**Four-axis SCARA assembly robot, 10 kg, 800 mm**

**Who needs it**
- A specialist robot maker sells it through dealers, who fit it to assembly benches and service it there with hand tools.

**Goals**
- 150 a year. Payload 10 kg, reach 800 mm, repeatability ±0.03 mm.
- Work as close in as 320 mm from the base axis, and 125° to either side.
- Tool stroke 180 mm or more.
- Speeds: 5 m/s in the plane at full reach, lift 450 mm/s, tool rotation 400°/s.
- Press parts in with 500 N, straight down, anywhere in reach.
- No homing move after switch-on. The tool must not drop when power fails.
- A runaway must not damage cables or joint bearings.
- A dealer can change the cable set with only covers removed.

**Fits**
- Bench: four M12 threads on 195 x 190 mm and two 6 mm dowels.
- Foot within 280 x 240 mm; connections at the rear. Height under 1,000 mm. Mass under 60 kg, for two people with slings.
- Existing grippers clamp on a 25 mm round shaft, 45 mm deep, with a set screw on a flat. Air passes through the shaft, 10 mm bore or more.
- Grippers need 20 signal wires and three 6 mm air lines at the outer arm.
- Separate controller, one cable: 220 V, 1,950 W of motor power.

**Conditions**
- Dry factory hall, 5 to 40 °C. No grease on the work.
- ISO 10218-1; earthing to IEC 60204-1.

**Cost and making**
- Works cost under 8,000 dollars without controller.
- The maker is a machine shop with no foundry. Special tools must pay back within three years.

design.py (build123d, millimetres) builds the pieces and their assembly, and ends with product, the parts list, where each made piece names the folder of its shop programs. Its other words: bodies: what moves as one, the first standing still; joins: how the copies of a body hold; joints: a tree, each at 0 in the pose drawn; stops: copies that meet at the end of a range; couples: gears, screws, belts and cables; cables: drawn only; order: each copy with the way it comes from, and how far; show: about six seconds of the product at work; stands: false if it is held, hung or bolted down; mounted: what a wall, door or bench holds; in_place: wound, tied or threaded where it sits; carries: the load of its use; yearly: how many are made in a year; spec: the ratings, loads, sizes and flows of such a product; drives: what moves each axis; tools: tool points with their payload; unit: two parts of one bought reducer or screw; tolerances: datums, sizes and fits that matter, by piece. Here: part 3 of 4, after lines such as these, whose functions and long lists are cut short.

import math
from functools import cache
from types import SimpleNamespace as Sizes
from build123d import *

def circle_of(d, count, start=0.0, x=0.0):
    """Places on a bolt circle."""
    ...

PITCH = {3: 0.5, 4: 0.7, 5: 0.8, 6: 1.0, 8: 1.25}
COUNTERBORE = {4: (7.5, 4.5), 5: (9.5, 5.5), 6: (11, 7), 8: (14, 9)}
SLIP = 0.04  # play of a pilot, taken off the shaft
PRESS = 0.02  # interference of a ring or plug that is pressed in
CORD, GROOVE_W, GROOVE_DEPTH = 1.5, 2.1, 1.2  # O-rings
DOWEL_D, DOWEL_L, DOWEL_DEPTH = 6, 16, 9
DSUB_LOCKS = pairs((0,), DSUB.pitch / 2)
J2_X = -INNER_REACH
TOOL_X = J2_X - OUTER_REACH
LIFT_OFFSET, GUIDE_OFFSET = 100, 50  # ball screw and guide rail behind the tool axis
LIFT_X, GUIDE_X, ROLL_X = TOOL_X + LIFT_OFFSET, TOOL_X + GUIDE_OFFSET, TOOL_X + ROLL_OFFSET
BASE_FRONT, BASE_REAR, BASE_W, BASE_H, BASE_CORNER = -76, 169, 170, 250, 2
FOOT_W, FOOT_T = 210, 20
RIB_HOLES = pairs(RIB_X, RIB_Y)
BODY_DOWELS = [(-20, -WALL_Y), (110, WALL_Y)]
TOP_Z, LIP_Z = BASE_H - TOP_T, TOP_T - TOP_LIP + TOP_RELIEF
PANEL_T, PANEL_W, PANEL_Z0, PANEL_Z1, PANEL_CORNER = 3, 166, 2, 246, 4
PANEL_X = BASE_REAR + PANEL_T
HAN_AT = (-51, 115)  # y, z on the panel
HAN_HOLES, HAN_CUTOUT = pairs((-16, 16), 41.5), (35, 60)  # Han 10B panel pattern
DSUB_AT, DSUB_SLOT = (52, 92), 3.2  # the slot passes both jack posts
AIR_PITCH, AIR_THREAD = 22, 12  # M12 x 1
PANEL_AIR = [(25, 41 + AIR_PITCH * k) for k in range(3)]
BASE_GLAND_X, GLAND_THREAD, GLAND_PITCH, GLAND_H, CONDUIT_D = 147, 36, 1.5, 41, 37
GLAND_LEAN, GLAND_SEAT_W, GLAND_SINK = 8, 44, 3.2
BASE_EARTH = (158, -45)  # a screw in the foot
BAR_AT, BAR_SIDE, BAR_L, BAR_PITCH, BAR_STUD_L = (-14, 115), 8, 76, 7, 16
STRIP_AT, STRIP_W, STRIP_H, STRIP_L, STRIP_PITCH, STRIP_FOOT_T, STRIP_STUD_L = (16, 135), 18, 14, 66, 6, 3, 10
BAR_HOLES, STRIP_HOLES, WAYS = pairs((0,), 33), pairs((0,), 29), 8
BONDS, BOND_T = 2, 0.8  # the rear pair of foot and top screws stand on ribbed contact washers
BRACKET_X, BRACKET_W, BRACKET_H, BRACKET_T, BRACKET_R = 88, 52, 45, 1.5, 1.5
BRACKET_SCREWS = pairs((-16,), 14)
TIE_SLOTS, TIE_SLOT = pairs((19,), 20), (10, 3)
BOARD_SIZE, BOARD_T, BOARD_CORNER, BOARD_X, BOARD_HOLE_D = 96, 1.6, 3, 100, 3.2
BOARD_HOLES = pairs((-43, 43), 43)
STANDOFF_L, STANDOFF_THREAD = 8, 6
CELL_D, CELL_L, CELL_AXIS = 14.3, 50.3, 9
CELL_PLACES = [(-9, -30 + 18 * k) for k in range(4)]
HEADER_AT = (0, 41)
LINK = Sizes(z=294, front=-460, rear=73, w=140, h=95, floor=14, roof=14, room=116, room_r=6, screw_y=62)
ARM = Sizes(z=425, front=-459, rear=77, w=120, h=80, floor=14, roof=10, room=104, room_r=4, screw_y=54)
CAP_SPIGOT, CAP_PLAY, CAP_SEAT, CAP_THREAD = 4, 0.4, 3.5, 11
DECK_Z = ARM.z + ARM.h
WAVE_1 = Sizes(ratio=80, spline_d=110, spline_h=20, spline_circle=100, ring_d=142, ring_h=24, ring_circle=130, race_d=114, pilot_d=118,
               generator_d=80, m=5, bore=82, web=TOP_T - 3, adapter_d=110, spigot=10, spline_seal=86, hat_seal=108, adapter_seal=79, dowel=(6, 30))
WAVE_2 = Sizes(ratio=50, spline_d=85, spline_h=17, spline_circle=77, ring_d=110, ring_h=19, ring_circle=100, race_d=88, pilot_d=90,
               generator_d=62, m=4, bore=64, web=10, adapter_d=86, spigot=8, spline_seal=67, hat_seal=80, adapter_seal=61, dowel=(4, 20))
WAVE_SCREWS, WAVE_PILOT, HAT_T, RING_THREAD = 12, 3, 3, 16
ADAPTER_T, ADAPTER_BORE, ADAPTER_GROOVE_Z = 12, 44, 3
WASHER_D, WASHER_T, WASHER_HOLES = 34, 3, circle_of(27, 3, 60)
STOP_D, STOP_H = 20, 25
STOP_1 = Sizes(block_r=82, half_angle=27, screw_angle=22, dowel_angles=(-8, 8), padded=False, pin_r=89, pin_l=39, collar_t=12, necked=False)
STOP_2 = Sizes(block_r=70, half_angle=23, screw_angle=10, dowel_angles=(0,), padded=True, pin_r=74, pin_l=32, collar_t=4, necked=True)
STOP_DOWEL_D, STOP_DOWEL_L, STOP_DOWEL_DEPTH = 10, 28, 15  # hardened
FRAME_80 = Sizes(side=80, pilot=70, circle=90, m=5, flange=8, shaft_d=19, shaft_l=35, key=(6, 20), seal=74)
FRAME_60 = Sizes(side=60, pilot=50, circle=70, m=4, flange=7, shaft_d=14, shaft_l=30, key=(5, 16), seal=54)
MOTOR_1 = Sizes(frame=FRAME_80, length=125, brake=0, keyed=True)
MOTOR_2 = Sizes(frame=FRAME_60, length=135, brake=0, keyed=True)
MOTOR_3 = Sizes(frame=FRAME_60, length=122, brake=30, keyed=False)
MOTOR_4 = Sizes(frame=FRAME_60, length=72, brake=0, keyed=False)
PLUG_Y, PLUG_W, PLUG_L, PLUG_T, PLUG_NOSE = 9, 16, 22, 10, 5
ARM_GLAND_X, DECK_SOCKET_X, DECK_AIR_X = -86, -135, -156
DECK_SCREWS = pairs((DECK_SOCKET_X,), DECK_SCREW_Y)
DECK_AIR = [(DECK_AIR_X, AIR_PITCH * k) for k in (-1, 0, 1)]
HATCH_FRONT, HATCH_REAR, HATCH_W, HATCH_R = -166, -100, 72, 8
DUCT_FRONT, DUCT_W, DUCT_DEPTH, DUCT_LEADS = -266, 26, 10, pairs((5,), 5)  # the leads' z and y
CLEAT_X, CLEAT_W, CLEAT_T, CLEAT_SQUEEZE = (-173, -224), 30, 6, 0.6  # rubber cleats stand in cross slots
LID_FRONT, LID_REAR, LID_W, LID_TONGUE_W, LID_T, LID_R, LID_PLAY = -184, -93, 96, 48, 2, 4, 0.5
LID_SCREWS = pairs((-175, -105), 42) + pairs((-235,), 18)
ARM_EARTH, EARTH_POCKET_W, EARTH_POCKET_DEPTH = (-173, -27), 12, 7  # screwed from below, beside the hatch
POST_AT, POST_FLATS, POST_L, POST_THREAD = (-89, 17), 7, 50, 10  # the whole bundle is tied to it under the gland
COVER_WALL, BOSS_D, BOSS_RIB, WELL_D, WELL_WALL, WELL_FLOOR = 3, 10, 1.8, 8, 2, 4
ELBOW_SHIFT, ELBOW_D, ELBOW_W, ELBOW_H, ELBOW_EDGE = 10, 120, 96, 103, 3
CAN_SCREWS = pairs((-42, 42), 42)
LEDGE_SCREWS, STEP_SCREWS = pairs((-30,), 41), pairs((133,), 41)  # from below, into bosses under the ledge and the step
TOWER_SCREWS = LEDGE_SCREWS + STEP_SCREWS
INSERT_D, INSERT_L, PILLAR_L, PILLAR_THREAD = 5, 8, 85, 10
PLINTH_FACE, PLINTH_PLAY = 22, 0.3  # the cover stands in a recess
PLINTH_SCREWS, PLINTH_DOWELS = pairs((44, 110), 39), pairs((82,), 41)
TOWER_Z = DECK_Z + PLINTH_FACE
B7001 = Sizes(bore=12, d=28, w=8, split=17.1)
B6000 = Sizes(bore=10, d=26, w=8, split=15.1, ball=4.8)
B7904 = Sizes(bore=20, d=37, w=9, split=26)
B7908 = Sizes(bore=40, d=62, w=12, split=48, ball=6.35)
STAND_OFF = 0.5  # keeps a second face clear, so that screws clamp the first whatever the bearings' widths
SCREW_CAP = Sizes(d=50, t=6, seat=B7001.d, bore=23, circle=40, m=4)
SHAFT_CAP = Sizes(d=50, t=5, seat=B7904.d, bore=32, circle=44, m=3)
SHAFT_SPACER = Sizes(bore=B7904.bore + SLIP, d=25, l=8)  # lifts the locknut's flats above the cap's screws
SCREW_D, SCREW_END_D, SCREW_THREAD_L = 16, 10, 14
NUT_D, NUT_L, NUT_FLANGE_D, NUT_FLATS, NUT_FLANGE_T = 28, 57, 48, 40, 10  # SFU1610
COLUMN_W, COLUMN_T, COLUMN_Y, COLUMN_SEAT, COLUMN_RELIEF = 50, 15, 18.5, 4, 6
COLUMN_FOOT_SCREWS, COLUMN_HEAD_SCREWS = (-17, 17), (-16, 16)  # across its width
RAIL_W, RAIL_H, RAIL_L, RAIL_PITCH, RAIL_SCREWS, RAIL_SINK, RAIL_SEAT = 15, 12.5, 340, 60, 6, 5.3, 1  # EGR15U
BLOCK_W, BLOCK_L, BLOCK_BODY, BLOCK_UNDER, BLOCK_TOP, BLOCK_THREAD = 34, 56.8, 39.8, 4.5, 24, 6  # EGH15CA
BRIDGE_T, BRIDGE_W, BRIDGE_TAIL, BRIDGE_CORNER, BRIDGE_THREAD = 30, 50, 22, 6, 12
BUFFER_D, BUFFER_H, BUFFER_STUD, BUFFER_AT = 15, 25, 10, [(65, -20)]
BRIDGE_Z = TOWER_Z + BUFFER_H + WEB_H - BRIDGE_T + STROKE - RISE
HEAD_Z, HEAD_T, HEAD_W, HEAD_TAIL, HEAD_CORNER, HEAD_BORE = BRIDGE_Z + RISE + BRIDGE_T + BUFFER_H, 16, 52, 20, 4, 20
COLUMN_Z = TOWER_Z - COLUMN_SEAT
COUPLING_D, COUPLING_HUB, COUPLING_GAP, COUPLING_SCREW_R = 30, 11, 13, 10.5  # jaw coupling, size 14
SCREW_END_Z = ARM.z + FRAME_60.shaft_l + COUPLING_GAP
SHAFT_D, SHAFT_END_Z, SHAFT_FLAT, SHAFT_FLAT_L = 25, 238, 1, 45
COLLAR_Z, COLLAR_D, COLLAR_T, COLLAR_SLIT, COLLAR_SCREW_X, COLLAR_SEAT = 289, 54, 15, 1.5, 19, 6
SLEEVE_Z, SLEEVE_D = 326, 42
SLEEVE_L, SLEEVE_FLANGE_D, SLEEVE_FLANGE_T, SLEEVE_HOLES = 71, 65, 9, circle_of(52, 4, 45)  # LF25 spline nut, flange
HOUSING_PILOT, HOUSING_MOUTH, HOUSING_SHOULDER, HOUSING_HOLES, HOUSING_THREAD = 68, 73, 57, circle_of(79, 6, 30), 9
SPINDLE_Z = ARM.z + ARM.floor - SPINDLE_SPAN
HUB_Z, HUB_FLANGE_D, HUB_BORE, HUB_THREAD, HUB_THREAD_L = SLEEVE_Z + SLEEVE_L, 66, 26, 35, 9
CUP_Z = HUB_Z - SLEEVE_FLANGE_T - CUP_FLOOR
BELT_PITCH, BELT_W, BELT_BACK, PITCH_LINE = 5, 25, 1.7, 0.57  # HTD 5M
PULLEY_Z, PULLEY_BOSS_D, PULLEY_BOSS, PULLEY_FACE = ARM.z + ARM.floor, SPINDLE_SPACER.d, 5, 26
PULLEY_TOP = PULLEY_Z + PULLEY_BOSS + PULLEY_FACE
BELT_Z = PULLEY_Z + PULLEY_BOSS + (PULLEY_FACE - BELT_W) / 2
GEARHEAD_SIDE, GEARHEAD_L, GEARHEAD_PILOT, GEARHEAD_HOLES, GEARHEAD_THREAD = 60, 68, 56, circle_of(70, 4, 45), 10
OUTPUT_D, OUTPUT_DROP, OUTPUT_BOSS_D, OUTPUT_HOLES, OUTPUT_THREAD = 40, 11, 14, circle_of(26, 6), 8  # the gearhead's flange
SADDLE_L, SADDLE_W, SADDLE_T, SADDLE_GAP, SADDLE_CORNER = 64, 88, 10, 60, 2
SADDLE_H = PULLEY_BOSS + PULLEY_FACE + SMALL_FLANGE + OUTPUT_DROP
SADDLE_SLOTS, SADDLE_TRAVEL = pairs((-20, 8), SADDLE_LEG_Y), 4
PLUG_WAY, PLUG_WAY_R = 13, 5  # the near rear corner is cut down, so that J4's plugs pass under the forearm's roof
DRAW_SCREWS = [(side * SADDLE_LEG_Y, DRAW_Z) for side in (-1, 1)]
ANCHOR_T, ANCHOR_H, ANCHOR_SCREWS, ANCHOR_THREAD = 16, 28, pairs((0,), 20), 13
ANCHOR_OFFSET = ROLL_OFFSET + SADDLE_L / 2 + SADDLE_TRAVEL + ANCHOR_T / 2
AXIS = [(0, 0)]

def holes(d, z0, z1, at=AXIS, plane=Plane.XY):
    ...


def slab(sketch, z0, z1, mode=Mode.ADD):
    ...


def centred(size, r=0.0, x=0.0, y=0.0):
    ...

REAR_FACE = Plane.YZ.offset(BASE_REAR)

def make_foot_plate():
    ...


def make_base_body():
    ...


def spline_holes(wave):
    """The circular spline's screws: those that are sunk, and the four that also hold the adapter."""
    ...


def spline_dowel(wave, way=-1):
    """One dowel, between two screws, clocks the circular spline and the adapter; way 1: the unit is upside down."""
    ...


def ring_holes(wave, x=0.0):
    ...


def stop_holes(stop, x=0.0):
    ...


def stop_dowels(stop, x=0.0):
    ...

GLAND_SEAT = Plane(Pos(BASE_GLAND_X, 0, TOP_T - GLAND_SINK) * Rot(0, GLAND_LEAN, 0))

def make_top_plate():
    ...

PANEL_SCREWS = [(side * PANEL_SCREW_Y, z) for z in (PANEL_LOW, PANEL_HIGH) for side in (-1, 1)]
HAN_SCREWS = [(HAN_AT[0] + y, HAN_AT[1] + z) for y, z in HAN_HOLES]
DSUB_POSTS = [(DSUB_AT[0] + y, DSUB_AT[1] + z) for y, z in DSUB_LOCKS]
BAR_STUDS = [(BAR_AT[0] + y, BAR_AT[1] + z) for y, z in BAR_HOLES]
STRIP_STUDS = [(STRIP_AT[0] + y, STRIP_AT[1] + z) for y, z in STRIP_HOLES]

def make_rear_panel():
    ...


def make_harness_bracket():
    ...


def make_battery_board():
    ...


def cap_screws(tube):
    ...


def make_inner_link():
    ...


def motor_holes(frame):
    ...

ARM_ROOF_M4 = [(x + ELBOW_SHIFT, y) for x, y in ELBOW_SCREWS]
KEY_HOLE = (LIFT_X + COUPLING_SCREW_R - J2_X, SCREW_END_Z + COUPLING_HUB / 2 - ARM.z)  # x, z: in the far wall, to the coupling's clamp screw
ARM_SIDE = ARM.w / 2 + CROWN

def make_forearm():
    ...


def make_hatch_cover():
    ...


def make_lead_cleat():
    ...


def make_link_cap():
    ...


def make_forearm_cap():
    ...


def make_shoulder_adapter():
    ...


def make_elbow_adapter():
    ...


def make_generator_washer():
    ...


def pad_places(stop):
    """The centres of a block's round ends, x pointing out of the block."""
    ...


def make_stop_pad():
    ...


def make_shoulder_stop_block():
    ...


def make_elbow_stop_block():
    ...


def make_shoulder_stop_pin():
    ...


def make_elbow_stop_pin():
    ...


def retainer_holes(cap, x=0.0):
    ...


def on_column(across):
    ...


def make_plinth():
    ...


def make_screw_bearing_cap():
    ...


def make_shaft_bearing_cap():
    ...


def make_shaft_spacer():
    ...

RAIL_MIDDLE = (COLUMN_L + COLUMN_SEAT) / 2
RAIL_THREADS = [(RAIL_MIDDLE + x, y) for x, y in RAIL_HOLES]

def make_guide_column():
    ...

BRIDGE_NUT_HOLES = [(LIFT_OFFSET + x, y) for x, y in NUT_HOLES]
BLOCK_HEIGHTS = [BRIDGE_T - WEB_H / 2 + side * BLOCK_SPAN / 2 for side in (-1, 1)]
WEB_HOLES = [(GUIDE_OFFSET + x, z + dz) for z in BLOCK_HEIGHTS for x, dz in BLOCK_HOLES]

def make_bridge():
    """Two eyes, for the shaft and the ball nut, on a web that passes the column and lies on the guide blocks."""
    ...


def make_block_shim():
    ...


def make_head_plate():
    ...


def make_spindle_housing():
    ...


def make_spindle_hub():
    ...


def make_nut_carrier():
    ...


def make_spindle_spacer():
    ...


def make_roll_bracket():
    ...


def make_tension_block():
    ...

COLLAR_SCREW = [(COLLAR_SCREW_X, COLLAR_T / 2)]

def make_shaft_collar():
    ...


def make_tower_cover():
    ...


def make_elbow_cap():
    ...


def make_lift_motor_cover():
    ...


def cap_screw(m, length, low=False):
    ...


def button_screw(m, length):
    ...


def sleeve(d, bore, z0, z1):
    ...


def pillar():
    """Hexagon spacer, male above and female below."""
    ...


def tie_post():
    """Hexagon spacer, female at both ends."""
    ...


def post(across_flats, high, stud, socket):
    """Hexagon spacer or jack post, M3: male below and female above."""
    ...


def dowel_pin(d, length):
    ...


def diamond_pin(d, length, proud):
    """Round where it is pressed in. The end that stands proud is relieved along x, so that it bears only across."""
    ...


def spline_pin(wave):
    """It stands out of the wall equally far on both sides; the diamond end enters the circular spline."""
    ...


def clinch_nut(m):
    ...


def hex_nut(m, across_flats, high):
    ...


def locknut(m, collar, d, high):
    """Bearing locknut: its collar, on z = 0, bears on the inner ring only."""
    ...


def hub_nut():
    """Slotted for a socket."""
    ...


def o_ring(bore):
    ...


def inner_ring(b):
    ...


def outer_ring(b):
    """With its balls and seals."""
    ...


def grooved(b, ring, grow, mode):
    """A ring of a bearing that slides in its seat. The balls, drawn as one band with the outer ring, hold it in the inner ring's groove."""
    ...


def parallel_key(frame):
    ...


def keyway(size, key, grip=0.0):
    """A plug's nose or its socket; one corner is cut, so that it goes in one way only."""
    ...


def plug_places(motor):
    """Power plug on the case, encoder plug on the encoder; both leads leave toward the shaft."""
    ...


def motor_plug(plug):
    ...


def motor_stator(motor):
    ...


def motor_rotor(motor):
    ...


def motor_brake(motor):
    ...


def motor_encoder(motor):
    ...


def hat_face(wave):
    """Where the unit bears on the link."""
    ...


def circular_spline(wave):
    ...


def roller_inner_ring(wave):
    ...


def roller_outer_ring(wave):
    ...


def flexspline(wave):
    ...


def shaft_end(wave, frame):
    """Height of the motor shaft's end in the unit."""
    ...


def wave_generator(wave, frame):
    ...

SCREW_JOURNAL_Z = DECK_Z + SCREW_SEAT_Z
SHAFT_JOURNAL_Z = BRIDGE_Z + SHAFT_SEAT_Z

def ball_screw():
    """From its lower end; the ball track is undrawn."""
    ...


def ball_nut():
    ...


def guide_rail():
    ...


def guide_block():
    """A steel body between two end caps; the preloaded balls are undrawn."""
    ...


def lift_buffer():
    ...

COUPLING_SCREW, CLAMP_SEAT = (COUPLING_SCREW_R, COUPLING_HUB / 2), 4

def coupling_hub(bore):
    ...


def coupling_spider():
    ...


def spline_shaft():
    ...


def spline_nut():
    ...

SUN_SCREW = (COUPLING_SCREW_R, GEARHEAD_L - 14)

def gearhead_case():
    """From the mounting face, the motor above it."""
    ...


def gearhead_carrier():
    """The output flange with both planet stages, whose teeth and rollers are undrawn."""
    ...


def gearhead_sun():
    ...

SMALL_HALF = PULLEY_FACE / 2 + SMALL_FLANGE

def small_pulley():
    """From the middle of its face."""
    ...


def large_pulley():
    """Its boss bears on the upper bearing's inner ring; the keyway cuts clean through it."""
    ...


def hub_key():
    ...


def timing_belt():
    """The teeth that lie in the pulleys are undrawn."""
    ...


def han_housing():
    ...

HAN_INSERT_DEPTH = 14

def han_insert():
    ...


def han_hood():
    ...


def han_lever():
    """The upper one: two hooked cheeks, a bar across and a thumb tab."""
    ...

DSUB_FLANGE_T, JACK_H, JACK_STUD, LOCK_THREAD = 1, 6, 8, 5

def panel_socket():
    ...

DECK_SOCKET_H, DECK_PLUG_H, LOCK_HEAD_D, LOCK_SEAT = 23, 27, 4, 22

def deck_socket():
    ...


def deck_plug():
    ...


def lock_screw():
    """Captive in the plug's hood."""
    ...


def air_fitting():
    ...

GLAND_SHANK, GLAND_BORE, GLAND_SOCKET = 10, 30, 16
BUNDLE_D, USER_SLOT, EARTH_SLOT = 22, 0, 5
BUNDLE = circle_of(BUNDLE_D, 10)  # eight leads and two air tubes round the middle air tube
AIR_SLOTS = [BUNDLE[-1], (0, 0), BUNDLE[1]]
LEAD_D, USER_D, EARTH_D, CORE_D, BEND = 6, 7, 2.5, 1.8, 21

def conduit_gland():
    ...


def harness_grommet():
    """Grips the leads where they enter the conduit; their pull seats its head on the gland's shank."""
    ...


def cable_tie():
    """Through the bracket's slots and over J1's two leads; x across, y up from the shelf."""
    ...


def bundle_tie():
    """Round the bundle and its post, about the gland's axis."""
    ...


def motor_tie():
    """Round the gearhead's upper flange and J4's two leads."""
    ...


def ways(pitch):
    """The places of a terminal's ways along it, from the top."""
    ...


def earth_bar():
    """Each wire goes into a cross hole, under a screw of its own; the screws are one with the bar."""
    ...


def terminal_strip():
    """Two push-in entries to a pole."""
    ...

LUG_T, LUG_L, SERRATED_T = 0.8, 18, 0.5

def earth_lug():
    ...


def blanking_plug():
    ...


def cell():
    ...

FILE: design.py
def cell_holder():
    """Along x, on the board's face; its lips close over the cell."""
    with BuildPart() as p:
        slab(centred((57, 16.5)), 0, CELL_AXIS + 2.4)
        holes(CELL_D, -CELL_L / 2, CELL_L / 2, [(0, CELL_AXIS)], Plane.YZ)
        for x in (-16, 16):
            slab(centred((CELL_L - 32, 17), x=x), CELL_AXIS - 4, CELL_AXIS + 3, Mode.SUBTRACT)
    return p.part


HEADER_H, HEADER_ROOM = 7, (20, 4)


def battery_header():
    with BuildPart() as p:
        slab(centred((22.4, 5.8)), 0, HEADER_H)
        slab(keyway(HEADER_ROOM, 1), 2, HEADER_H, Mode.SUBTRACT)
    return p.part


def battery_plug():
    with BuildPart() as p:
        slab(keyway(HEADER_ROOM, 1, PRESS), 2, HEADER_H + 3)
    return p.part


# ================================================================ places
FLIP = Rot(0, 180, 0)
AT_LINK, AT_ARM = Pos(0, 0, LINK.z), Pos(J2_X, 0, ARM.z)
AT_WAVE_1, AT_WAVE_2 = Pos(0, 0, BASE_H - WAVE_PILOT), Pos(J2_X, 0, ARM.z + WAVE_PILOT) * FLIP
AT_MOTOR_1, AT_MOTOR_2 = (at * Pos(0, 0, -wave.web - ADAPTER_T) for at, wave in ((AT_WAVE_1, WAVE_1), (AT_WAVE_2, WAVE_2)))
AT_END_1, AT_END_2 = AT_MOTOR_1 * Pos(0, 0, FRAME_80.shaft_l), AT_MOTOR_2 * Pos(0, 0, FRAME_60.shaft_l)
AT_MOTOR_3 = Pos(LIFT_X, 0, ARM.z)
AT_SADDLE = Pos(ROLL_X, 0, PULLEY_Z)
AT_GEARHEAD = AT_SADDLE * Pos(0, 0, SADDLE_H)
AT_MOTOR_4 = AT_GEARHEAD * Pos(0, 0, GEARHEAD_L) * Rot(0, 0, 90) * FLIP
AT_PLINTH, AT_TOWER, AT_BRIDGE, AT_HEAD = (Pos(TOOL_X, 0, z) for z in (DECK_Z, TOWER_Z, BRIDGE_Z, HEAD_Z))
AT_PANEL = Location(REAR_FACE)
AT_HAN = AT_PANEL * Pos(*HAN_AT, PANEL_T)
AT_BRACKET = Pos(BRACKET_X, 0, TOP_Z) * FLIP
AT_BOARD = Pos(BOARD_X, 0, FOOT_T + STANDOFF_L) * Rot(0, 0, -90)
AT_STOPS = [(Pos(0, 0, BASE_H), STOP_1), (AT_LINK * Pos(J2_X, 0, LINK.h), STOP_2)]
AT_COLUMN = Location(Plane((GUIDE_X, COLUMN_Y + COLUMN_T / 2, COLUMN_Z), x_dir=(0, 0, 1), z_dir=(0, -1, 0)))
AT_RAIL_FOOT = AT_COLUMN * Pos(0, 0, COLUMN_T - RAIL_SEAT)
AT_ANCHOR = Pos(TOOL_X + ANCHOR_OFFSET, 0, PULLEY_Z)
AT_MOTOR_HUB = Pos(LIFT_X, 0, SCREW_END_Z - COUPLING_GAP - COUPLING_HUB) * Rot(0, 0, 180)
AT_SCREW_HUB = AT_MOTOR_HUB * Pos(0, 0, 2 * COUPLING_HUB + COUPLING_GAP) * FLIP
AT_COLLAR = Pos(TOOL_X, 0, COLLAR_Z)
AT_SMALL_PULLEY = Pos(ROLL_X, 0, BELT_Z + BELT_W / 2)
AT_EARTHS = [Pos(*BASE_EARTH, FOOT_T), AT_ARM * Pos(*ARM_EARTH, EARTH_POCKET_DEPTH) * Rot(0, 0, -90) * FLIP]
AT_BAR, AT_STRIP = AT_PANEL * Pos(*BAR_AT, -SERRATED_T) * FLIP, AT_PANEL * Pos(*STRIP_AT, 0) * FLIP
AT_GLANDS = [Pos(0, 0, TOP_Z) * Location(GLAND_SEAT), Pos(J2_X + ARM_GLAND_X, 0, DECK_Z) * Rot(0, 0, 180)]
MOTORS = [(AT_MOTOR_1, MOTOR_1), (AT_MOTOR_2, MOTOR_2), (AT_MOTOR_3, MOTOR_3), (AT_MOTOR_4, MOTOR_4)]


def cap_places(at, tube):
    return [at * Location(Plane.YZ.offset(tube.rear)), at * Pos(tube.front, 0, 0) * Rot(0, 0, 180) * Location(Plane.YZ)]


def in_line(place, other, z):
    """A diamond pin's place: its relief lies along the line to the other dowel, or to the pilot's axis."""
    return Pos(*place, z) * Rot(0, 0, math.degrees(math.atan2(place[1] - other[1], place[0] - other[0])))


def spline_pin_place(wave):
    return in_line(*spline_dowel(wave), *AXIS, -(wave.web + wave.dowel[1]) / 2)


def down(at, places, z, piece):
    """Copies that point down from that height of a piece."""
    return [at * Pos(x, y, z) * piece for x, y in places]


def up(at, places, z, piece):
    return [at * Pos(x, y, z) * FLIP * piece for x, y in places]


# ================================================================ harness
def on_gland(h, out=0.0, y=0.0):
    """A place h above the base gland's seat, on or beside its axis."""
    return (AT_GLANDS[0] * Pos(out, y, h)).position


# The conduit's middle line: body, x, z, and its lean from upright toward the tool.
ARCH = [*[("base", on_gland(h).X, on_gland(h).Z, -GLAND_LEAN) for h in (GLAND_H - GLAND_SOCKET, GLAND_H, 2 * GLAND_H)],
        ("base", 160, 420, 6), ("base", 140, 517, 16), ("inner link", 28, 746, 41),
        ("inner link", -197, 865, 85), ("inner link", -360, 824, 124), ("forearm", -467, 690, 160),
        ("forearm", J2_X + ARM_GLAND_X, DECK_Z + GLAND_H + 10, 180), ("forearm", J2_X + ARM_GLAND_X, DECK_Z + GLAND_H - GLAND_SOCKET, 180)]
# Every lead on the rear panel makes a service loop in the base, so that the panel comes 130 away with all of them on it.
LOOP_X, LOOP_Z, LEAD_PITCH = 84, 180, 8
INSERT_X = PANEL_X - HAN_INSERT_DEPTH
POLES = [((0, 4), (0, 5)), ((0, 2), (1, 2)), ((1, 0), (1, 1)), ((0, 0), (0, 1))]  # column and row of each motor's power and encoder cable
SHEATH_BACK = 36  # from the insert: here a cable's earth core or battery pair leaves it
# In the forearm the bundle runs straight past its tie, and no lead turns off above this height.
BAY_Z = ARM.z + 35

TIE_Z, MOTOR_TIE_Z = PULLEY_Z + POST_L - 4, PULLEY_Z + SADDLE_H + GEARHEAD_L - 6


def bent(body, corners, radius=BEND):
    """Way points of a lead that runs straight from corner to corner, with round bends."""
    points = [Vector(c) for c in corners]
    ways = [(b - a).normalized() for a, b in zip(points, points[1:])]
    line = [(points[0], ways[0])]
    for corner, a, b in zip(points[1:], ways, ways[1:]):
        reach = radius * math.tan(math.radians(a.get_angle(b)) / 2)
        line += [(corner - a * reach, a), (corner + b * reach, b)]
    line.append((points[-1], ways[-1]))
    kept = [pair for k, pair in enumerate(line) if k == 0 or (pair[0] - line[k - 1][0]).length > 2]
    return [[body, [round(v, 2) for v in p], [round(v, 3) for v in way]] for p, way in kept]


def arch(out=0.0, y=0.0):
    leans = [(body, x, z, math.cos(math.radians(lean)), math.sin(math.radians(lean))) for body, x, z, lean in ARCH]
    return [[body, [round(x + out * c, 2), round(y, 2), round(z + out * s, 2)], [round(-s, 3), 0, round(c, 3)]] for body, x, z, c, s in leans]


def through_conduit(place, in_base, in_arm, low, radius=BEND):
    """From a loop in the base, up through the conduit, down to the height low in the forearm, and on."""
    out, y = place
    mouth, z, x = on_gland(0, out, y), in_base[-1][2], J2_X + ARM_GLAND_X - out
    under = (mouth.X - (mouth.Z - z) * math.tan(math.radians(GLAND_LEAN)), y, z)
    return bent("base", [*in_base, under, mouth], radius) + arch(out, y) + bent("forearm", [(x, y, DECK_Z), (x, y, low), *in_arm], radius)


def service_loop(start, layer, y=None):
    """Forward from a terminal on the panel and up; each layer lies outside the one before."""
    x, y = LOOP_X - LEAD_PITCH * layer, y or start[1]
    return [start, (x, y, start[2]), (x, y, LOOP_Z + LEAD_PITCH * layer)]


def pole(column, row):
    return INSERT_X, HAN_AT[0] + 2 + LEAD_PITCH * column, HAN_AT[1] + 18 - LEAD_PITCH * row


def from_insert(number, plug):
    """The outer layers pass the harness bracket before they turn in."""
    column, row = POLES[number - 1][plug]
    loop = service_loop(pole(column, row), row)
    return loop + [(BRACKET_X + 12, *loop[-1][1:])] * (row > 1)


def lead_end(number, plug):
    at, motor = MOTORS[number - 1]
    return tuple((at * Location(plug_places(motor)[plug]) * Pos(0, PLUG_L / 2, PLUG_T / 2)).position)


def shoulder_lead(plug):
    x, y, z = lead_end(1, plug)
    start, under = pole(*POLES[0][plug]), TOP_Z - BRACKET_H - LEAD_D / 2 - 1
    loop_x, low = LOOP_X + LEAD_PITCH * plug, 62 - LEAD_PITCH * plug
    return bent("base", [start, (loop_x, *start[1:]), (loop_x, start[1] + 12, low), (BRACKET_X + 24, y, low), (BRACKET_X + 12, y, under), (x, y, under), (x, y, z)], 3.1 * LEAD_D)


def elbow_lead(plug):
    x, y, z = lead_end(2, plug)
    return through_conduit(BUNDLE[6 - 2 * plug], from_insert(2, plug), [(x, y, BAY_Z), (x, y, z)], BAY_Z)


def lift_lead(plug):
    """Down through the hatch, along the duct under the floor, and into the motor's cover."""
    x, y, z = lead_end(3, plug)
    run, lane = ARM.z + DUCT_LEADS[plug][0], DUCT_LEADS[plug][1]
    way = [(J2_X + HATCH_FRONT + 22 - 12 * plug, lane, run), (J2_X + CLEAT_X[-1] - CLEAT_T, lane, run), (x, y, run), (x, y, z)]
    return through_conduit(BUNDLE[2 + plug], from_insert(3, plug), way, BAY_Z - 1 - LEAD_PITCH * plug, 3.1 * LEAD_D)


def roll_lead(plug):
    """Under the forearm's roof, over the roll bracket, and up the gearhead's side, to which it is tied."""
    x, y, z = lead_end(4, plug)
    place, high, lane = BUNDLE[8 - plug], PULLEY_Z + SADDLE_H + LEAD_D + 1, y - (LEAD_D + 1) * plug
    tied = [(x, -(GEARHEAD_SIDE + LEAD_D) / 2, MOTOR_TIE_Z + rise) for rise in (-14, 7)]
    way = [(J2_X + ARM_GLAND_X - 32 + 4 * plug, lane, BAY_Z), (J2_X + HATCH_FRONT - 8, lane, high), (x, lane, high), *tied, (x, y, z - 6), (x, y, z)]
    return through_conduit(place, from_insert(4, plug), way, BAY_Z - 4 * plug, 3.1 * LEAD_D)


MOTOR_LEADS = [shoulder_lead, elbow_lead, lift_lead, roll_lead]


def air_line(k):
    """The middle one passes under the user cable in the forearm."""
    (y, z), (x, deck_y), low = PANEL_AIR[k], DECK_AIR[k], BAY_Z - LEAD_PITCH * (k == 1)
    start, *rise = service_loop((PANEL_X - 8, y, z), 2 - k, 40)
    over_cells = [(INSERT_X - 20, y, z), (INSERT_X - 46, y + 8, z + 26), (*rise[0][:2], z + 30)]
    past_bracket = [(BRACKET_X + 12, *rise[1][1:])] * (k == 0)
    return through_conduit(AIR_SLOTS[k], [start, *over_cells, rise[1], *past_bracket], [(J2_X + x, deck_y, low), (J2_X + x, deck_y, DECK_Z - 8)], low)


def user_lead():
    x = J2_X + DECK_SOCKET_X
    return through_conduit(BUNDLE[USER_SLOT], service_loop((PANEL_X - 10, *DSUB_AT), -1), [(x - 11, 0, BAY_Z), (x, 0, DECK_Z - 6)], BAY_Z)


def lug_end(k):
    return tuple((AT_EARTHS[k] * Pos(0, LUG_L, SERRATED_T + 2.25)).position)


def bar_way(k, side):
    """Corners of a wire that leaves the earth bar's way k to that side and turns forward."""
    x, y, z = (AT_BAR * Pos(0, ways(BAR_PITCH)[k], BAR_SIDE / 2)).position
    return [(x, y, z), (x, y + side * 12, z)]


def strip_way(side, along):
    return tuple((AT_STRIP * Pos(-side * STRIP_W / 4, along, STRIP_H)).position)


def insert_earth():
    (x, y, z), way = pole(1, -1), bar_way(0, -1)[::-1]
    return bent("base", [(x, y, z), (x - 14, y, z), (x - 14, *way[0][1:]), *way], 3 * EARTH_D)


def base_earth():
    (x, y, z), way = lug_end(0), bar_way(WAYS - 2, 1)
    return bent("base", [*way, (LOOP_X + 34, *way[-1][1:]), (LOOP_X + 34, y + 14, 62), (x, y + 14, 62), (x, y + 14, z), (x, y, z)], 3 * EARTH_D)


def arm_earth():
    (x, y, z), way = lug_end(1), bar_way(WAYS - 3, 1)
    loop, low = [(LOOP_X - 4, *way[-1][1:]), (LOOP_X - 4, way[-1][1], LOOP_Z - 2 * LEAD_PITCH)], PULLEY_Z + 4
    return through_conduit(BUNDLE[EARTH_SLOT], way + loop, [(J2_X + HATCH_REAR - 10, -12, low), (x + 16, y, z), (x, y, z)], low, 3 * EARTH_D)


def branch(number, plug, lane, way):
    """A core or pair from its terminal: it crosses between the rows, enters its cable's sheath behind the insert, and runs in it to the motor's plug."""
    column, row = POLES[number - 1][plug]
    x, y, z = pole(column, row)
    level = z + LEAD_PITCH / 2 * (1 if (column, row) in ((0, 0), (0, 1)) else -1)
    bare = [*way, (x - lane, way[-1][1], level), (x - lane, y, level), (x - SHEATH_BACK, y, z), (x - SHEATH_BACK - 2 * CORE_D, y, z)]
    return bent("base", bare, 3 * CORE_D) + MOTOR_LEADS[number - 1](plug)[1:]


def motor_earth(number):
    return branch(number, 0, 14, bar_way(5 - number, -1))


def battery_pair(number):
    end = strip_way(-1, ways(STRIP_PITCH)[WAYS - 2 * number] - STRIP_PITCH / 2)
    return branch(number, 1, 22, [end, (end[0] - 6, *end[1:])])


def battery_lead():
    (x, y, z), start = (AT_BOARD * Pos(*HEADER_AT, BOARD_T + HEADER_H + 3)).position, strip_way(1, 0)
    return bent("base", [start, (LOOP_X - 8, *start[1:]), (LOOP_X - 8, y, z + 40), (x, y, z + 40), (x, y, z)], 14)


# ================================================================ assembly
if __name__ == "__main__":
    m3x6, m3x8, m3x12, m3x25 = (cap_screw(3, n) for n in (6, 8, 12, 25))
    m4x8, m4x12, m4x14, m4x16, m4x30, m4x35, m4x40 = (cap_screw(4, n) for n in (8, 12, 14, 16, 30, 35, 40))
    m5x12, m5x20, m5x25, m5x30, m5x35, m5x45, m5x50 = (cap_screw(5, n) for n in (12, 20, 25, 30, 35, 45, 50))
    m6x20, m6x25, m8x25, m8x30 = cap_screw(6, 20), cap_screw(6, 25), cap_screw(8, 25), cap_screw(8, 30)
    dowel, diamond = dowel_pin(DOWEL_D, DOWEL_L), diamond_pin(DOWEL_D, DOWEL_L, DOWEL_L / 2)
    power_plug, encoder_plug, fitting, lug = motor_plug(0), motor_plug(1), air_fitting(), earth_lug()
    gland, grommet, serrated = conduit_gland(), harness_grommet(), sleeve(8, 4.3, 0, SERRATED_T)
    link_cap, forearm_cap, washer, lever = make_link_cap(), make_forearm_cap(), make_generator_washer(), han_lever()
    buffer, insert, holder, battery = lift_buffer(), sleeve(INSERT_D, 4, -INSERT_L, 0), cell_holder(), cell()
    pad, stop_dowel, block, bung = make_stop_pad(), dowel_pin(STOP_DOWEL_D, STOP_DOWEL_L), guide_block(), blanking_plug()
    cleat, shim, at_lid = make_lead_cleat(), make_block_shim(), AT_ARM * Pos(0, 0, -LID_T)
    plain, bonded, foot_seat, top_seat = RIB_HOLES[:-BONDS], RIB_HOLES[-BONDS:], COUNTERBORE[8][1], BASE_H - COUNTERBORE[6][1]
    floor, at_tool, at_lift = Pos(), Pos(TOOL_X, 0, 0), Pos(LIFT_X, 0, 0)
    at_spline_1, at_spline_2 = AT_MOTOR_1 * Pos(0, 0, ADAPTER_T), AT_MOTOR_2 * Pos(0, 0, ADAPTER_T)
    seal_z = GROOVE_DEPTH / 2
    assembly = Compound(children=[
        Pos(0, 0, FOOT_T) * make_base_body(),  # Base body-1
        floor * make_foot_plate(),  # Foot plate-1
        *up(floor, plain, foot_seat, m8x25) + up(floor, bonded, foot_seat - BOND_T, m8x25),  # Foot screw
        *up(floor, bonded, foot_seat, sleeve(13, 8.4, 0, BOND_T)),  # Foot contact washer
        Pos(*BODY_DOWELS[0], FOOT_T - DOWEL_L / 2) * dowel,  # Foot dowel-1
        in_line(*BODY_DOWELS[::-1], FOOT_T - DOWEL_L / 2) * diamond,  # Foot diamond pin-1
        Pos(0, 0, TOP_Z) * make_top_plate(),  # Top plate-1
        *down(floor, plain, top_seat, m6x25) + down(floor, bonded, top_seat + BOND_T, m6x25),  # Top screw
        *down(floor, bonded, top_seat, sleeve(10, 6.4, 0, BOND_T)),  # Top contact washer
        Pos(0, 0, BASE_H) * make_shoulder_stop_block(),  # Shoulder stop block-1
        *down(floor, stop_holes(STOP_1), BASE_H + STOP_H - COUNTERBORE[8][1], m8x30),  # Shoulder block screw
        *[pin for at, stop in AT_STOPS for pin in down(at, stop_dowels(stop), -STOP_DOWEL_L / 2, stop_dowel)],  # Stop dowel
        *[at * place * pad for at, stop in AT_STOPS if stop.padded for place in pad_places(stop)],  # Stop pad
        *[at * gland for at in AT_GLANDS],  # Conduit gland
        *[at * grommet for at in AT_GLANDS],  # Harness grommet
        AT_BRACKET * make_harness_bracket(),  # Harness bracket-1
        *down(AT_BRACKET, BRACKET_SCREWS, BRACKET_T, m4x8),  # Bracket screw
        *down(AT_BOARD, BOARD_HOLES, -STANDOFF_L, post(5.5, STANDOFF_L, STANDOFF_THREAD, STANDOFF_THREAD)),  # Standoff
        AT_BOARD * make_battery_board(),  # Battery board-1
        *down(AT_BOARD, BOARD_HOLES, BOARD_T, m3x6),  # Board screw
        *down(AT_BOARD, CELL_PLACES, BOARD_T, holder),  # Cell holder
        *[AT_BOARD * Pos(x - CELL_L / 2, y, BOARD_T + CELL_AXIS) * Rot(0, 90, 0) * battery for x, y in CELL_PLACES],  # Encoder cell
        AT_BOARD * Pos(*HEADER_AT, BOARD_T) * battery_header(),  # Battery header-1
        AT_BOARD * Pos(*HEADER_AT, BOARD_T) * battery_plug(),  # Battery plug-1
        AT_BRACKET * Pos(TIE_SLOTS[0][0], 0, BRACKET_H) * Location(Plane.YZ) * cable_tie(),  # Cable tie-1
        *[at * serrated for at in AT_EARTHS] + up(AT_PANEL, BAR_STUDS, 0, serrated),  # Earth washer
        *[at * Pos(0, 0, SERRATED_T) * lug for at in AT_EARTHS],  # Earth lug
        *[at * Pos(0, 0, SERRATED_T + LUG_T) * cap_screw(4, 10) for at in AT_EARTHS],  # Earth screw
        *up(AT_PANEL, BAR_STUDS, PANEL_T, dowel_pin(4, BAR_STUD_L)),  # Earth stud
        AT_BAR * earth_bar(),  # Earth bar-1
        *down(AT_BAR, BAR_HOLES, BAR_SIDE, hex_nut(4, 7, 3.2)),  # Earth nut
        *up(AT_PANEL, STRIP_STUDS, PANEL_T, dowel_pin(3, STRIP_STUD_L)),  # Strip stud
        AT_STRIP * terminal_strip(),  # Terminal strip-1
        *down(AT_STRIP, STRIP_HOLES, STRIP_FOOT_T, hex_nut(3, 5.5, 2.4)),  # Strip nut
        AT_PANEL * make_rear_panel(),  # Rear panel-1
        *down(AT_PANEL, PANEL_SCREWS, PANEL_T, button_screw(4, 12)),  # Panel screw
        *up(AT_PANEL, HAN_SCREWS, 0, clinch_nut(4)),  # Clinch nut M4
        AT_HAN * han_housing(),  # Connector housing-1
        AT_HAN * han_insert(),  # Connector insert-1
        AT_HAN * han_hood(),  # Connector hood-1
        *[AT_HAN * Rot(0, 0, turn) * lever for turn in (0, 180)],  # Connector lever
        *down(AT_HAN, HAN_HOLES, 4, button_screw(4, 10)),  # Connector screw
        AT_PANEL * Pos(*DSUB_AT, PANEL_T) * panel_socket(),  # Panel socket-1
        *down(AT_PANEL, DSUB_POSTS, PANEL_T + DSUB_FLANGE_T, post(4.75, JACK_H, JACK_STUD, LOCK_THREAD)),  # Jack post
        *up(AT_PANEL, DSUB_POSTS, 0, hex_nut(3, 5.5, 2.4)),  # Jack post nut
        *down(AT_PANEL, PANEL_AIR, PANEL_T, fitting) + down(AT_ARM, DECK_AIR, ARM.h, fitting),  # Air fitting
        *up(AT_PANEL, PANEL_AIR, 0, hex_nut(AIR_THREAD, 18, 6)),  # Air fitting nut

        AT_WAVE_1 * circular_spline(WAVE_1),  # J1 circular spline-1
        AT_WAVE_1 * roller_inner_ring(WAVE_1),  # J1 bearing inner ring-1
        AT_WAVE_1 * roller_outer_ring(WAVE_1),  # J1 bearing outer ring-1
        AT_WAVE_1 * flexspline(WAVE_1),  # J1 flexspline-1
        AT_WAVE_1 * wave_generator(WAVE_1, FRAME_80),  # J1 wave generator-1
        AT_WAVE_1 * Pos(0, 0, seal_z) * o_ring(WAVE_1.spline_seal),  # J1 spline seal-1
        AT_WAVE_1 * Pos(0, 0, hat_face(WAVE_1) + WAVE_PILOT - seal_z) * o_ring(WAVE_1.hat_seal),  # J1 hat seal-1
        *up(AT_WAVE_1, ring_holes(WAVE_1), WAVE_1.spline_h + COUNTERBORE[5][1], m5x35),  # J1 ring screw
        *up(at_spline_1, spline_holes(WAVE_1)[0], COUNTERBORE[5][1], m5x25),  # J1 spline screw
        AT_WAVE_1 * spline_pin_place(WAVE_1) * spline_pin(WAVE_1),  # J1 dowel-1
        at_spline_1 * make_shoulder_adapter(),  # Shoulder adapter-1
        at_spline_1 * Pos(0, 0, ADAPTER_GROOVE_Z + GROOVE_W / 2) * o_ring(WAVE_1.adapter_seal),  # J1 adapter seal-1
        *up(AT_MOTOR_1, spline_holes(WAVE_1)[1], 0, m5x45),  # J1 adapter screw
        AT_MOTOR_1 * Pos(0, 0, seal_z) * o_ring(FRAME_80.seal),  # J1 motor seal-1
        AT_MOTOR_1 * motor_stator(MOTOR_1),  # J1 stator-1
        AT_MOTOR_1 * motor_rotor(MOTOR_1),  # J1 rotor-1
        AT_MOTOR_1 * motor_encoder(MOTOR_1),  # J1 encoder-1
        *up(AT_MOTOR_1, motor_holes(FRAME_80), -FRAME_80.flange, cap_screw(5, 18)),  # J1 motor screw
        AT_END_1 * parallel_key(FRAME_80),  # J1 key-1
        *[at * washer for at in (AT_END_1, AT_END_2)],  # Generator washer
        *[at * Pos(0, 0, WASHER_T) * m5x12 for at in (AT_END_1, AT_END_2)],  # Generator screw
        *down(AT_END_1, WASHER_HOLES, WASHER_T, m3x8) + down(AT_END_2, WASHER_HOLES, WASHER_T, m3x8),  # Washer screw

        AT_LINK * make_inner_link(),  # Inner link-1
        *[at * link_cap for at in cap_places(AT_LINK, LINK)],  # Link cap
        *[s for at in cap_places(AT_LINK, LINK) for s in down(at, cap_screws(LINK), CAP_SEAT, m4x12)],  # Link cap screw
        AT_LINK * Pos(-STOP_1.pin_r, 0) * make_shoulder_stop_pin(),  # Shoulder stop pin-1
        AT_ARM * Pos(-STOP_2.pin_r, 0) * make_elbow_stop_pin(),  # Elbow stop pin-1
        AT_LINK * Pos(J2_X, 0, LINK.h) * make_elbow_stop_block(),  # Elbow stop block-1
        *down(AT_LINK, stop_holes(STOP_2, J2_X), LINK.h + STOP_H - COUNTERBORE[8][1], m8x30),  # Elbow block screw

        AT_WAVE_2 * circular_spline(WAVE_2),  # J2 circular spline-1
        AT_WAVE_2 * roller_inner_ring(WAVE_2),  # J2 bearing inner ring-1
        AT_WAVE_2 * roller_outer_ring(WAVE_2),  # J2 bearing outer ring-1
        AT_WAVE_2 * flexspline(WAVE_2),  # J2 flexspline-1
        AT_WAVE_2 * wave_generator(WAVE_2, FRAME_60),  # J2 wave generator-1
        AT_WAVE_2 * Pos(0, 0, seal_z) * o_ring(WAVE_2.spline_seal),  # J2 spline seal-1
        AT_WAVE_2 * Pos(0, 0, hat_face(WAVE_2) + WAVE_PILOT - seal_z) * o_ring(WAVE_2.hat_seal),  # J2 hat seal-1
        *up(AT_WAVE_2, ring_holes(WAVE_2), WAVE_2.spline_h + COUNTERBORE[4][1], m4x30),  # J2 ring screw
        *up(at_spline_2, spline_holes(WAVE_2)[0], COUNTERBORE[4][1], m4x16),  # J2 spline screw
        AT_WAVE_2 * spline_pin_place(WAVE_2) * spline_pin(WAVE_2),  # J2 dowel-1
        at_spline_2 * make_elbow_adapter(),  # Elbow adapter-1
        at_spline_2 * Pos(0, 0, ADAPTER_GROOVE_Z + GROOVE_W / 2) * o_ring(WAVE_2.adapter_seal),  # J2 adapter seal-1
        *up(AT_MOTOR_2, spline_holes(WAVE_2)[1], 0, m4x35),  # J2 adapter screw
        AT_MOTOR_2 * Pos(0, 0, seal_z) * o_ring(FRAME_60.seal),  # J2 motor seal-1
        AT_MOTOR_2 * motor_stator(MOTOR_2),  # J2 stator-1
        AT_MOTOR_2 * motor_rotor(MOTOR_2),  # J2 rotor-1
        AT_MOTOR_2 * motor_encoder(MOTOR_2),  # J2 encoder-1
        *up(AT_MOTOR_2, motor_holes(FRAME_60), -FRAME_60.flange, m4x16),  # J2 motor screw
        AT_END_2 * parallel_key(FRAME_60),  # J2 key-1

        AT_ARM * make_forearm(),  # Forearm-1
        *[at * forearm_cap for at in cap_places(AT_ARM, ARM)],  # Forearm cap
        *[s for at in cap_places(AT_ARM, ARM) for s in down(at, cap_screws(ARM), CAP_SEAT, m4x12)],  # Forearm cap screw
        Pos(J2_X + ELBOW_SHIFT, 0, DECK_Z) * make_elbow_cap(),  # Elbow cap-1
        *down(AT_ARM, ARM_ROOF_M4, ARM.h + WELL_FLOOR, m4x12),  # Elbow cap screw
        Pos(J2_X + DECK_SOCKET_X, 0, DECK_Z) * deck_socket(),  # Deck socket-1
        Pos(J2_X + DECK_SOCKET_X, 0, DECK_Z + DECK_SOCKET_H) * deck_plug(),  # Deck plug-1
        *down(Pos(J2_X + DECK_SOCKET_X, 0, DECK_Z), DSUB_LOCKS, DECK_SOCKET_H + LOCK_SEAT, lock_screw()),  # Plug lock screw
        *down(AT_ARM, DECK_SCREWS, ARM.h + DECK_SOCKET_H - 6, m3x25),  # Deck socket screw
        *[at * Location(plug_places(motor)[0]) * power_plug for at, motor in MOTORS],  # Motor plug
        *[at * Location(plug_places(motor)[1]) * encoder_plug for at, motor in MOTORS],  # Encoder plug
        AT_ARM * Pos(*POST_AT, ARM.floor) * tie_post(),  # Tie post-1
        *up(AT_ARM, [POST_AT], COUNTERBORE[4][1], m4x16),  # Post screw
        Pos(J2_X + ARM_GLAND_X, 0, TIE_Z) * bundle_tie(),  # Bundle tie-1
        Pos(ROLL_X, 0, MOTOR_TIE_Z) * motor_tie(),  # Motor tie-1
        *[AT_ARM * Location(Plane.YZ.offset(x - CLEAT_T / 2)) * cleat for x in CLEAT_X],  # Lead cleat
        at_lid * make_hatch_cover(),  # Hatch cover-1
        *up(at_lid, LID_SCREWS, 0, button_screw(4, 10)),  # Hatch screw

        AT_MOTOR_3 * motor_stator(MOTOR_3),  # J3 stator-1
        AT_MOTOR_3 * motor_rotor(MOTOR_3),  # J3 rotor-1
        AT_MOTOR_3 * motor_brake(MOTOR_3),  # J3 brake-1
        AT_MOTOR_3 * motor_encoder(MOTOR_3),  # J3 encoder-1
        *up(AT_MOTOR_3, motor_holes(FRAME_60), -FRAME_60.flange, m4x16),  # J3 motor screw
        Pos(LIFT_X, 0, ARM.z) * FLIP * make_lift_motor_cover(),  # Lift motor cover-1
        *up(at_lift, CAN_SCREWS, ARM.z - WELL_FLOOR, m4x12),  # Motor cover screw
        AT_MOTOR_HUB * coupling_hub(FRAME_60.shaft_d),  # Coupling motor hub-1
        AT_MOTOR_HUB * Pos(0, 0, COUPLING_HUB) * coupling_spider(),  # Coupling spider-1
        AT_SCREW_HUB * coupling_hub(SCREW_END_D),  # Coupling screw hub-1
        *[at * Location(Plane.XZ) * Pos(*COUPLING_SCREW, CLAMP_SEAT) * m3x12 for at in (AT_MOTOR_HUB, AT_SCREW_HUB)],  # Coupling screw
        AT_PLINTH * make_plinth(),  # Plinth-1
        *down(AT_PLINTH, PLINTH_SCREWS, PLINTH_FACE - COUNTERBORE[6][1], m6x25),  # Plinth screw
        AT_PLINTH * Pos(*PLINTH_DOWELS[0], -DOWEL_L / 2) * dowel,  # Plinth dowel-1
        AT_PLINTH * in_line(*PLINTH_DOWELS[::-1], -DOWEL_L / 2) * diamond,  # Plinth diamond pin-1
        Pos(LIFT_X, 0, SCREW_END_Z) * ball_screw(),  # Ball screw-1
        *[at_lift * Pos(0, 0, SCREW_JOURNAL_Z + k * B7001.w) * inner_ring(B7001) for k in range(2)],  # Screw bearing inner ring
        *[at_lift * Pos(0, 0, SCREW_JOURNAL_Z + k * B7001.w) * outer_ring(B7001) for k in range(2)],  # Screw bearing outer ring
        Pos(LIFT_X, 0, SCREW_JOURNAL_Z) * FLIP * locknut(B7001.bore, 16.5, 22, 12),  # Screw locknut-1
        Pos(LIFT_X, 0, TOWER_Z + STAND_OFF) * make_screw_bearing_cap(),  # Screw bearing cap-1
        *down(AT_TOWER, retainer_holes(SCREW_CAP, LIFT_OFFSET), STAND_OFF + SCREW_CAP.t, m4x14),  # Screw cap screw
        AT_COLUMN * make_guide_column(),  # Guide column-1
        *up(AT_PLINTH, on_column(COLUMN_FOOT_SCREWS), COUNTERBORE[8][1], m8x25),  # Column screw
        AT_RAIL_FOOT * Pos(RAIL_MIDDLE, 0) * guide_rail(),  # Guide rail-1
        *down(AT_RAIL_FOOT, RAIL_THREADS, RAIL_H - RAIL_SINK, m4x16),  # Rail screw
        *[AT_RAIL_FOOT * Pos(BRIDGE_Z + z - COLUMN_Z, 0) * block for z in BLOCK_HEIGHTS],  # Guide block
        *[AT_RAIL_FOOT * Pos(BRIDGE_Z + z - COLUMN_Z, 0, BLOCK_TOP) * shim for z in BLOCK_HEIGHTS],  # Block shim
        *down(AT_TOWER, BUFFER_AT, 0, buffer) + up(AT_HEAD, BUFFER_AT, 0, buffer),  # Lift buffer
        AT_HEAD * make_head_plate(),  # Head plate-1
        *down(AT_HEAD, on_column(COLUMN_HEAD_SCREWS), HEAD_T - COUNTERBORE[6][1], m6x20),  # Head screw
        Pos(LIFT_X, 0, HEAD_Z) * grooved(B6000, inner_ring, SLIP, Mode.SUBTRACT),  # Head bearing inner ring-1
        Pos(LIFT_X, 0, HEAD_Z) * grooved(B6000, outer_ring, 0, Mode.ADD),  # Head bearing outer ring-1
        AT_BRIDGE * make_bridge(),  # Bridge-1
        AT_BRIDGE * Pos(LIFT_OFFSET, 0, BRIDGE_T) * ball_nut(),  # Ball nut-1
        *down(AT_BRIDGE, BRIDGE_NUT_HOLES, BRIDGE_T + NUT_FLANGE_T, m5x20),  # Ball nut screw
        *down(AT_BRIDGE * Location(Plane.XZ), WEB_HOLES, BRIDGE_W / 2 - COUNTERBORE[4][1], m4x14),  # Guide block screw

        *[at_tool * Pos(0, 0, SHAFT_JOURNAL_Z + k * B7904.w) * inner_ring(B7904) for k in range(2)],  # Shaft bearing inner ring
        *[at_tool * Pos(0, 0, SHAFT_JOURNAL_Z + k * B7904.w) * outer_ring(B7904) for k in range(2)],  # Shaft bearing outer ring
        AT_BRIDGE * Pos(0, 0, BRIDGE_T + STAND_OFF) * make_shaft_bearing_cap(),  # Shaft bearing cap-1
        *down(AT_BRIDGE, retainer_holes(SHAFT_CAP), BRIDGE_T + STAND_OFF + SHAFT_CAP.t, m3x12),  # Shaft cap screw
        AT_TOWER * make_tower_cover(),  # Tower cover-1
        *up(AT_TOWER, LEDGE_SCREWS, 0, insert) + up(AT_TOWER, STEP_SCREWS, PILLAR_L, insert),  # Cover insert
        *down(AT_TOWER, STEP_SCREWS, 0, pillar()),  # Cover pillar
        *up(at_tool, TOWER_SCREWS, DECK_Z - ARM.roof, m4x40),  # Tower screw
        *down(at_tool, LEDGE_SCREWS, ARM.z, bung) + down(AT_ARM * Location(Plane.XZ), [KEY_HOLE], -ARM_SIDE, bung),  # Blanking plug

        Pos(TOOL_X, 0, SHAFT_END_Z) * spline_shaft(),  # Spline shaft-1
        Pos(TOOL_X, 0, SHAFT_JOURNAL_Z + 2 * B7904.w) * make_shaft_spacer(),  # Shaft spacer-1
        Pos(TOOL_X, 0, SHAFT_JOURNAL_Z + 2 * B7904.w + SHAFT_SPACER.l) * locknut(B7904.bore, 25, 30, 11),  # Shaft locknut-1
        AT_COLLAR * make_shaft_collar(),  # Shaft collar-1
        AT_COLLAR * Location(Plane.XZ) * Pos(*COLLAR_SCREW[0], COLLAR_SEAT) * m5x20,  # Collar screw-1
        Pos(TOOL_X, 0, SLEEVE_Z) * spline_nut(),  # Spline nut-1
        Pos(TOOL_X, 0, CUP_Z) * make_nut_carrier(),  # Nut carrier-1
        *up(at_tool, SLEEVE_HOLES, CUP_Z, cap_screw(5, 25, low=True)),  # Spline nut screw
        Pos(TOOL_X, 0, HUB_Z) * make_spindle_hub(),  # Spindle hub-1
        Pos(TOOL_X, 0, ARM.z) * make_spindle_housing(),  # Spindle housing-1
        *down(at_tool, HOUSING_HOLES, PULLEY_Z, cap_screw(4, 22)),  # Housing screw
        *[Pos(TOOL_X, 0, z) * grooved(B7908, inner_ring, SLIP, Mode.SUBTRACT) for z in (SPINDLE_Z, PULLEY_Z - B7908.w)],  # Spindle bearing inner ring
        *[Pos(TOOL_X, 0, z) * grooved(B7908, outer_ring, 0, Mode.ADD) for z in (SPINDLE_Z, PULLEY_Z - B7908.w)],  # Spindle bearing outer ring
        Pos(TOOL_X, 0, SPINDLE_Z + B7908.w) * make_spindle_spacer(),  # Spindle spacer-1
        Pos(TOOL_X, 0, HUB_Z) * hub_key(),  # Pulley key-1
        Pos(TOOL_X, 0, PULLEY_Z) * large_pulley(),  # Large pulley-1
        Pos(TOOL_X, 0, PULLEY_TOP) * hub_nut(),  # Spindle locknut-1
        Pos(TOOL_X, 0, BELT_Z) * timing_belt(),  # Timing belt-1
        AT_SMALL_PULLEY * small_pulley(),  # Small pulley-1
        *up(AT_SMALL_PULLEY, OUTPUT_HOLES, COUNTERBORE[4][1] - SMALL_HALF, m4x30),  # Pulley screw
        AT_SADDLE * make_roll_bracket(),  # Roll bracket-1
        *down(AT_SADDLE, SADDLE_SLOTS, SADDLE_H - COUNTERBORE[5][1], m5x50),  # Roll bracket screw
        AT_ANCHOR * make_tension_block(),  # Tension block-1
        *up(AT_ANCHOR, ANCHOR_SCREWS, COUNTERBORE[5][1] - ARM.floor, m5x20),  # Tension block screw
        *down(AT_ANCHOR * Location(Plane.YZ), DRAW_SCREWS, ANCHOR_T / 2, m5x30),  # Tension screw
        AT_GEARHEAD * gearhead_case(),  # Gearhead case-1
        AT_GEARHEAD * gearhead_carrier(),  # Gearhead carrier-1
        AT_GEARHEAD * gearhead_sun(),  # Gearhead sun-1
        AT_GEARHEAD * Location(Plane.XZ) * Pos(*SUN_SCREW, CLAMP_SEAT) * m3x12,  # Sun clamp screw-1
        *up(AT_GEARHEAD, GEARHEAD_HOLES, COUNTERBORE[5][1] - SADDLE_T, m5x12),  # Gearhead screw
        AT_MOTOR_4 * motor_stator(MOTOR_4),  # J4 stator-1
        AT_MOTOR_4 * motor_rotor(MOTOR_4),  # J4 rotor-1
        AT_MOTOR_4 * motor_encoder(MOTOR_4),  # J4 encoder-1
        *up(AT_MOTOR_4, motor_holes(FRAME_60), -FRAME_60.flange, m4x16),  # J4 motor screw
    ])


# ================================================================ product
def one(*names):
    return [f"{name}-1" for name in names]


def many(name, last, first=1):
    return [f"{name}-{k}" for k in range(first, last + 1)]


def made(name, material, finish):
    return {name: {"folder": name.lower().replace(" ", "_"), "material": material, "finish": finish}}


def bought(name, what, finish, grams, threads=(), material=None):
    piece = {"bought": what, "finish": finish, "grams": grams}
    return {name: piece | ({"threads": list(threads)} if threads else {}) | ({"material": material} if material else {})}


def standard(what, *names):
    return {name: {"bought": what} for name in names}


def thread(m, z0, z1, places=AXIS, male=False, pitch=None):
    return [{"male": male, "d": m, "pitch": pitch or PITCH[m], "from": [x, y, z0], "to": [x, y, z1]} for x, y in places]


def servo(axis, what, motor, stator, rotor):
    f = motor.frame
    end = thread(5, f.shaft_l, f.shaft_l - 12) if motor.keyed else ()
    return (bought(f"{axis} stator", what, "black paint", stator) | bought(f"{axis} rotor", what, "steel", rotor, end)
            | bought(f"{axis} encoder", what, "black plastic", 120) | (bought(f"{axis} brake", what, "dark grey paint", 450) if motor.brake else {}))


def strain_wave(axis, what, wave, frame, grams):
    end = shaft_end(wave, frame)
    parts = [("circular spline", thread(wave.m, 0, wave.spline_h, circle_of(wave.spline_circle, WAVE_SCREWS))), ("bearing inner ring", ()),
             ("bearing outer ring", ()), ("flexspline", ()), ("wave generator", thread(3, end, end - 8, WASHER_HOLES))]
    pieces = {}
    for (name, threads), g in zip(parts, grams):
        pieces |= bought(f"{axis} {name}", what, "steel", g, threads)
    seals = {"spline": wave.spline_seal, "hat": wave.hat_seal, "adapter": wave.adapter_seal, "motor": frame.seal}
    return pieces | {f"{axis} {name} seal": {"bought": f"ORING {bore}x{CORD}", "material": "rubber NBR"} for name, bore in seals.items()}


def bearing(name, what, inner, outer):
    return bought(f"{name} inner ring", what, "steel", inner) | bought(f"{name} outer ring", what, "steel", outer)


def rings(name, k):
    return [f"{name} inner ring-{k}", f"{name} outer ring-{k}"]


def put(copies, way=None, travel=40):
    return {"put": copies} | ({"from": way, "travel": travel} if way else {})


def group(name, *steps):
    return {"group": name, "steps": list(steps)}


def hinge(name, on, moves, x, z, swing=None):
    return {"name": name, "type": "hinge", "on": on, "moves": moves, "at": [x, 0, z], "axis": ABOVE} | ({"range": [-swing, swing]} if swing else {})


def drive_group(axis, k, adapter_name, way):
    """Motor, adapter and wave generator, built aside from the shaft's end."""
    back = [-v for v in way]
    return group(f"{axis} drive", put(one(f"{axis} stator", f"{axis} rotor", f"{axis} encoder")),
                 put(one(f"{axis} key"), REAR if k == 1 else FRONT, 15), put(one(f"{axis} motor seal"), way, 50),
                 put(one(adapter_name), way, 50), put(many(f"{axis} motor screw", 4), back, 140),
                 put(one(f"{axis} adapter seal"), way, 45), put(one(f"{axis} wave generator"), way), put([f"Generator washer-{k}"], way, 20),
                 put([f"Generator screw-{k}", *many("Washer screw", 3 * k, 3 * k - 2)], way, 25))


def plugs(number):
    return [f"Motor plug-{number}", f"Encoder plug-{number}"]


def plug_by_hatch(number, plug):
    """The way of a plug of J2 or J4, from its socket: off the motor, down through the roof, along the bay and out of the hatch."""
    x, y, z = lead_end(number, plug)
    off, under_roof, hatch_x = PLUG_NOSE + 1.5, DECK_Z - ARM.roof - PLUG_L - 0.5, J2_X + (HATCH_FRONT + HATCH_REAR) / 2
    if number == 2:
        path = [[-off, 0, 0], [0, -y, 0], [0, 0, BAY_Z - z], [hatch_x - x + off, 0, 0]]
    else:
        corner_x, under_plinth = ROLL_X + SADDLE_L / 2 - PLUG_WAY + PLUG_W / 2 + 1.5, under_roof + ARM.roof
        path = [[0, -off, 0], [0, 0, under_plinth - z], [corner_x - x, 0, 0], [0, 0, -ARM.roof], [hatch_x - corner_x, 0, 0], [0, 2 * off + PLUG_T, 0]]
    return {"put": [plugs(number)[plug]], "path": [*path, [0, 0, -ARM.h]]}


def reducer(axis):
    return one(*(f"{axis} {name}" for name in ("circular spline", "bearing inner ring", "bearing outer ring", "flexspline")))


ABOVE, BELOW, REAR, FRONT, NEAR, FAR = [0, 0, 1], [0, 0, -1], [1, 0, 0], [-1, 0, 0], [0, -1, 0], [0, 1, 0]
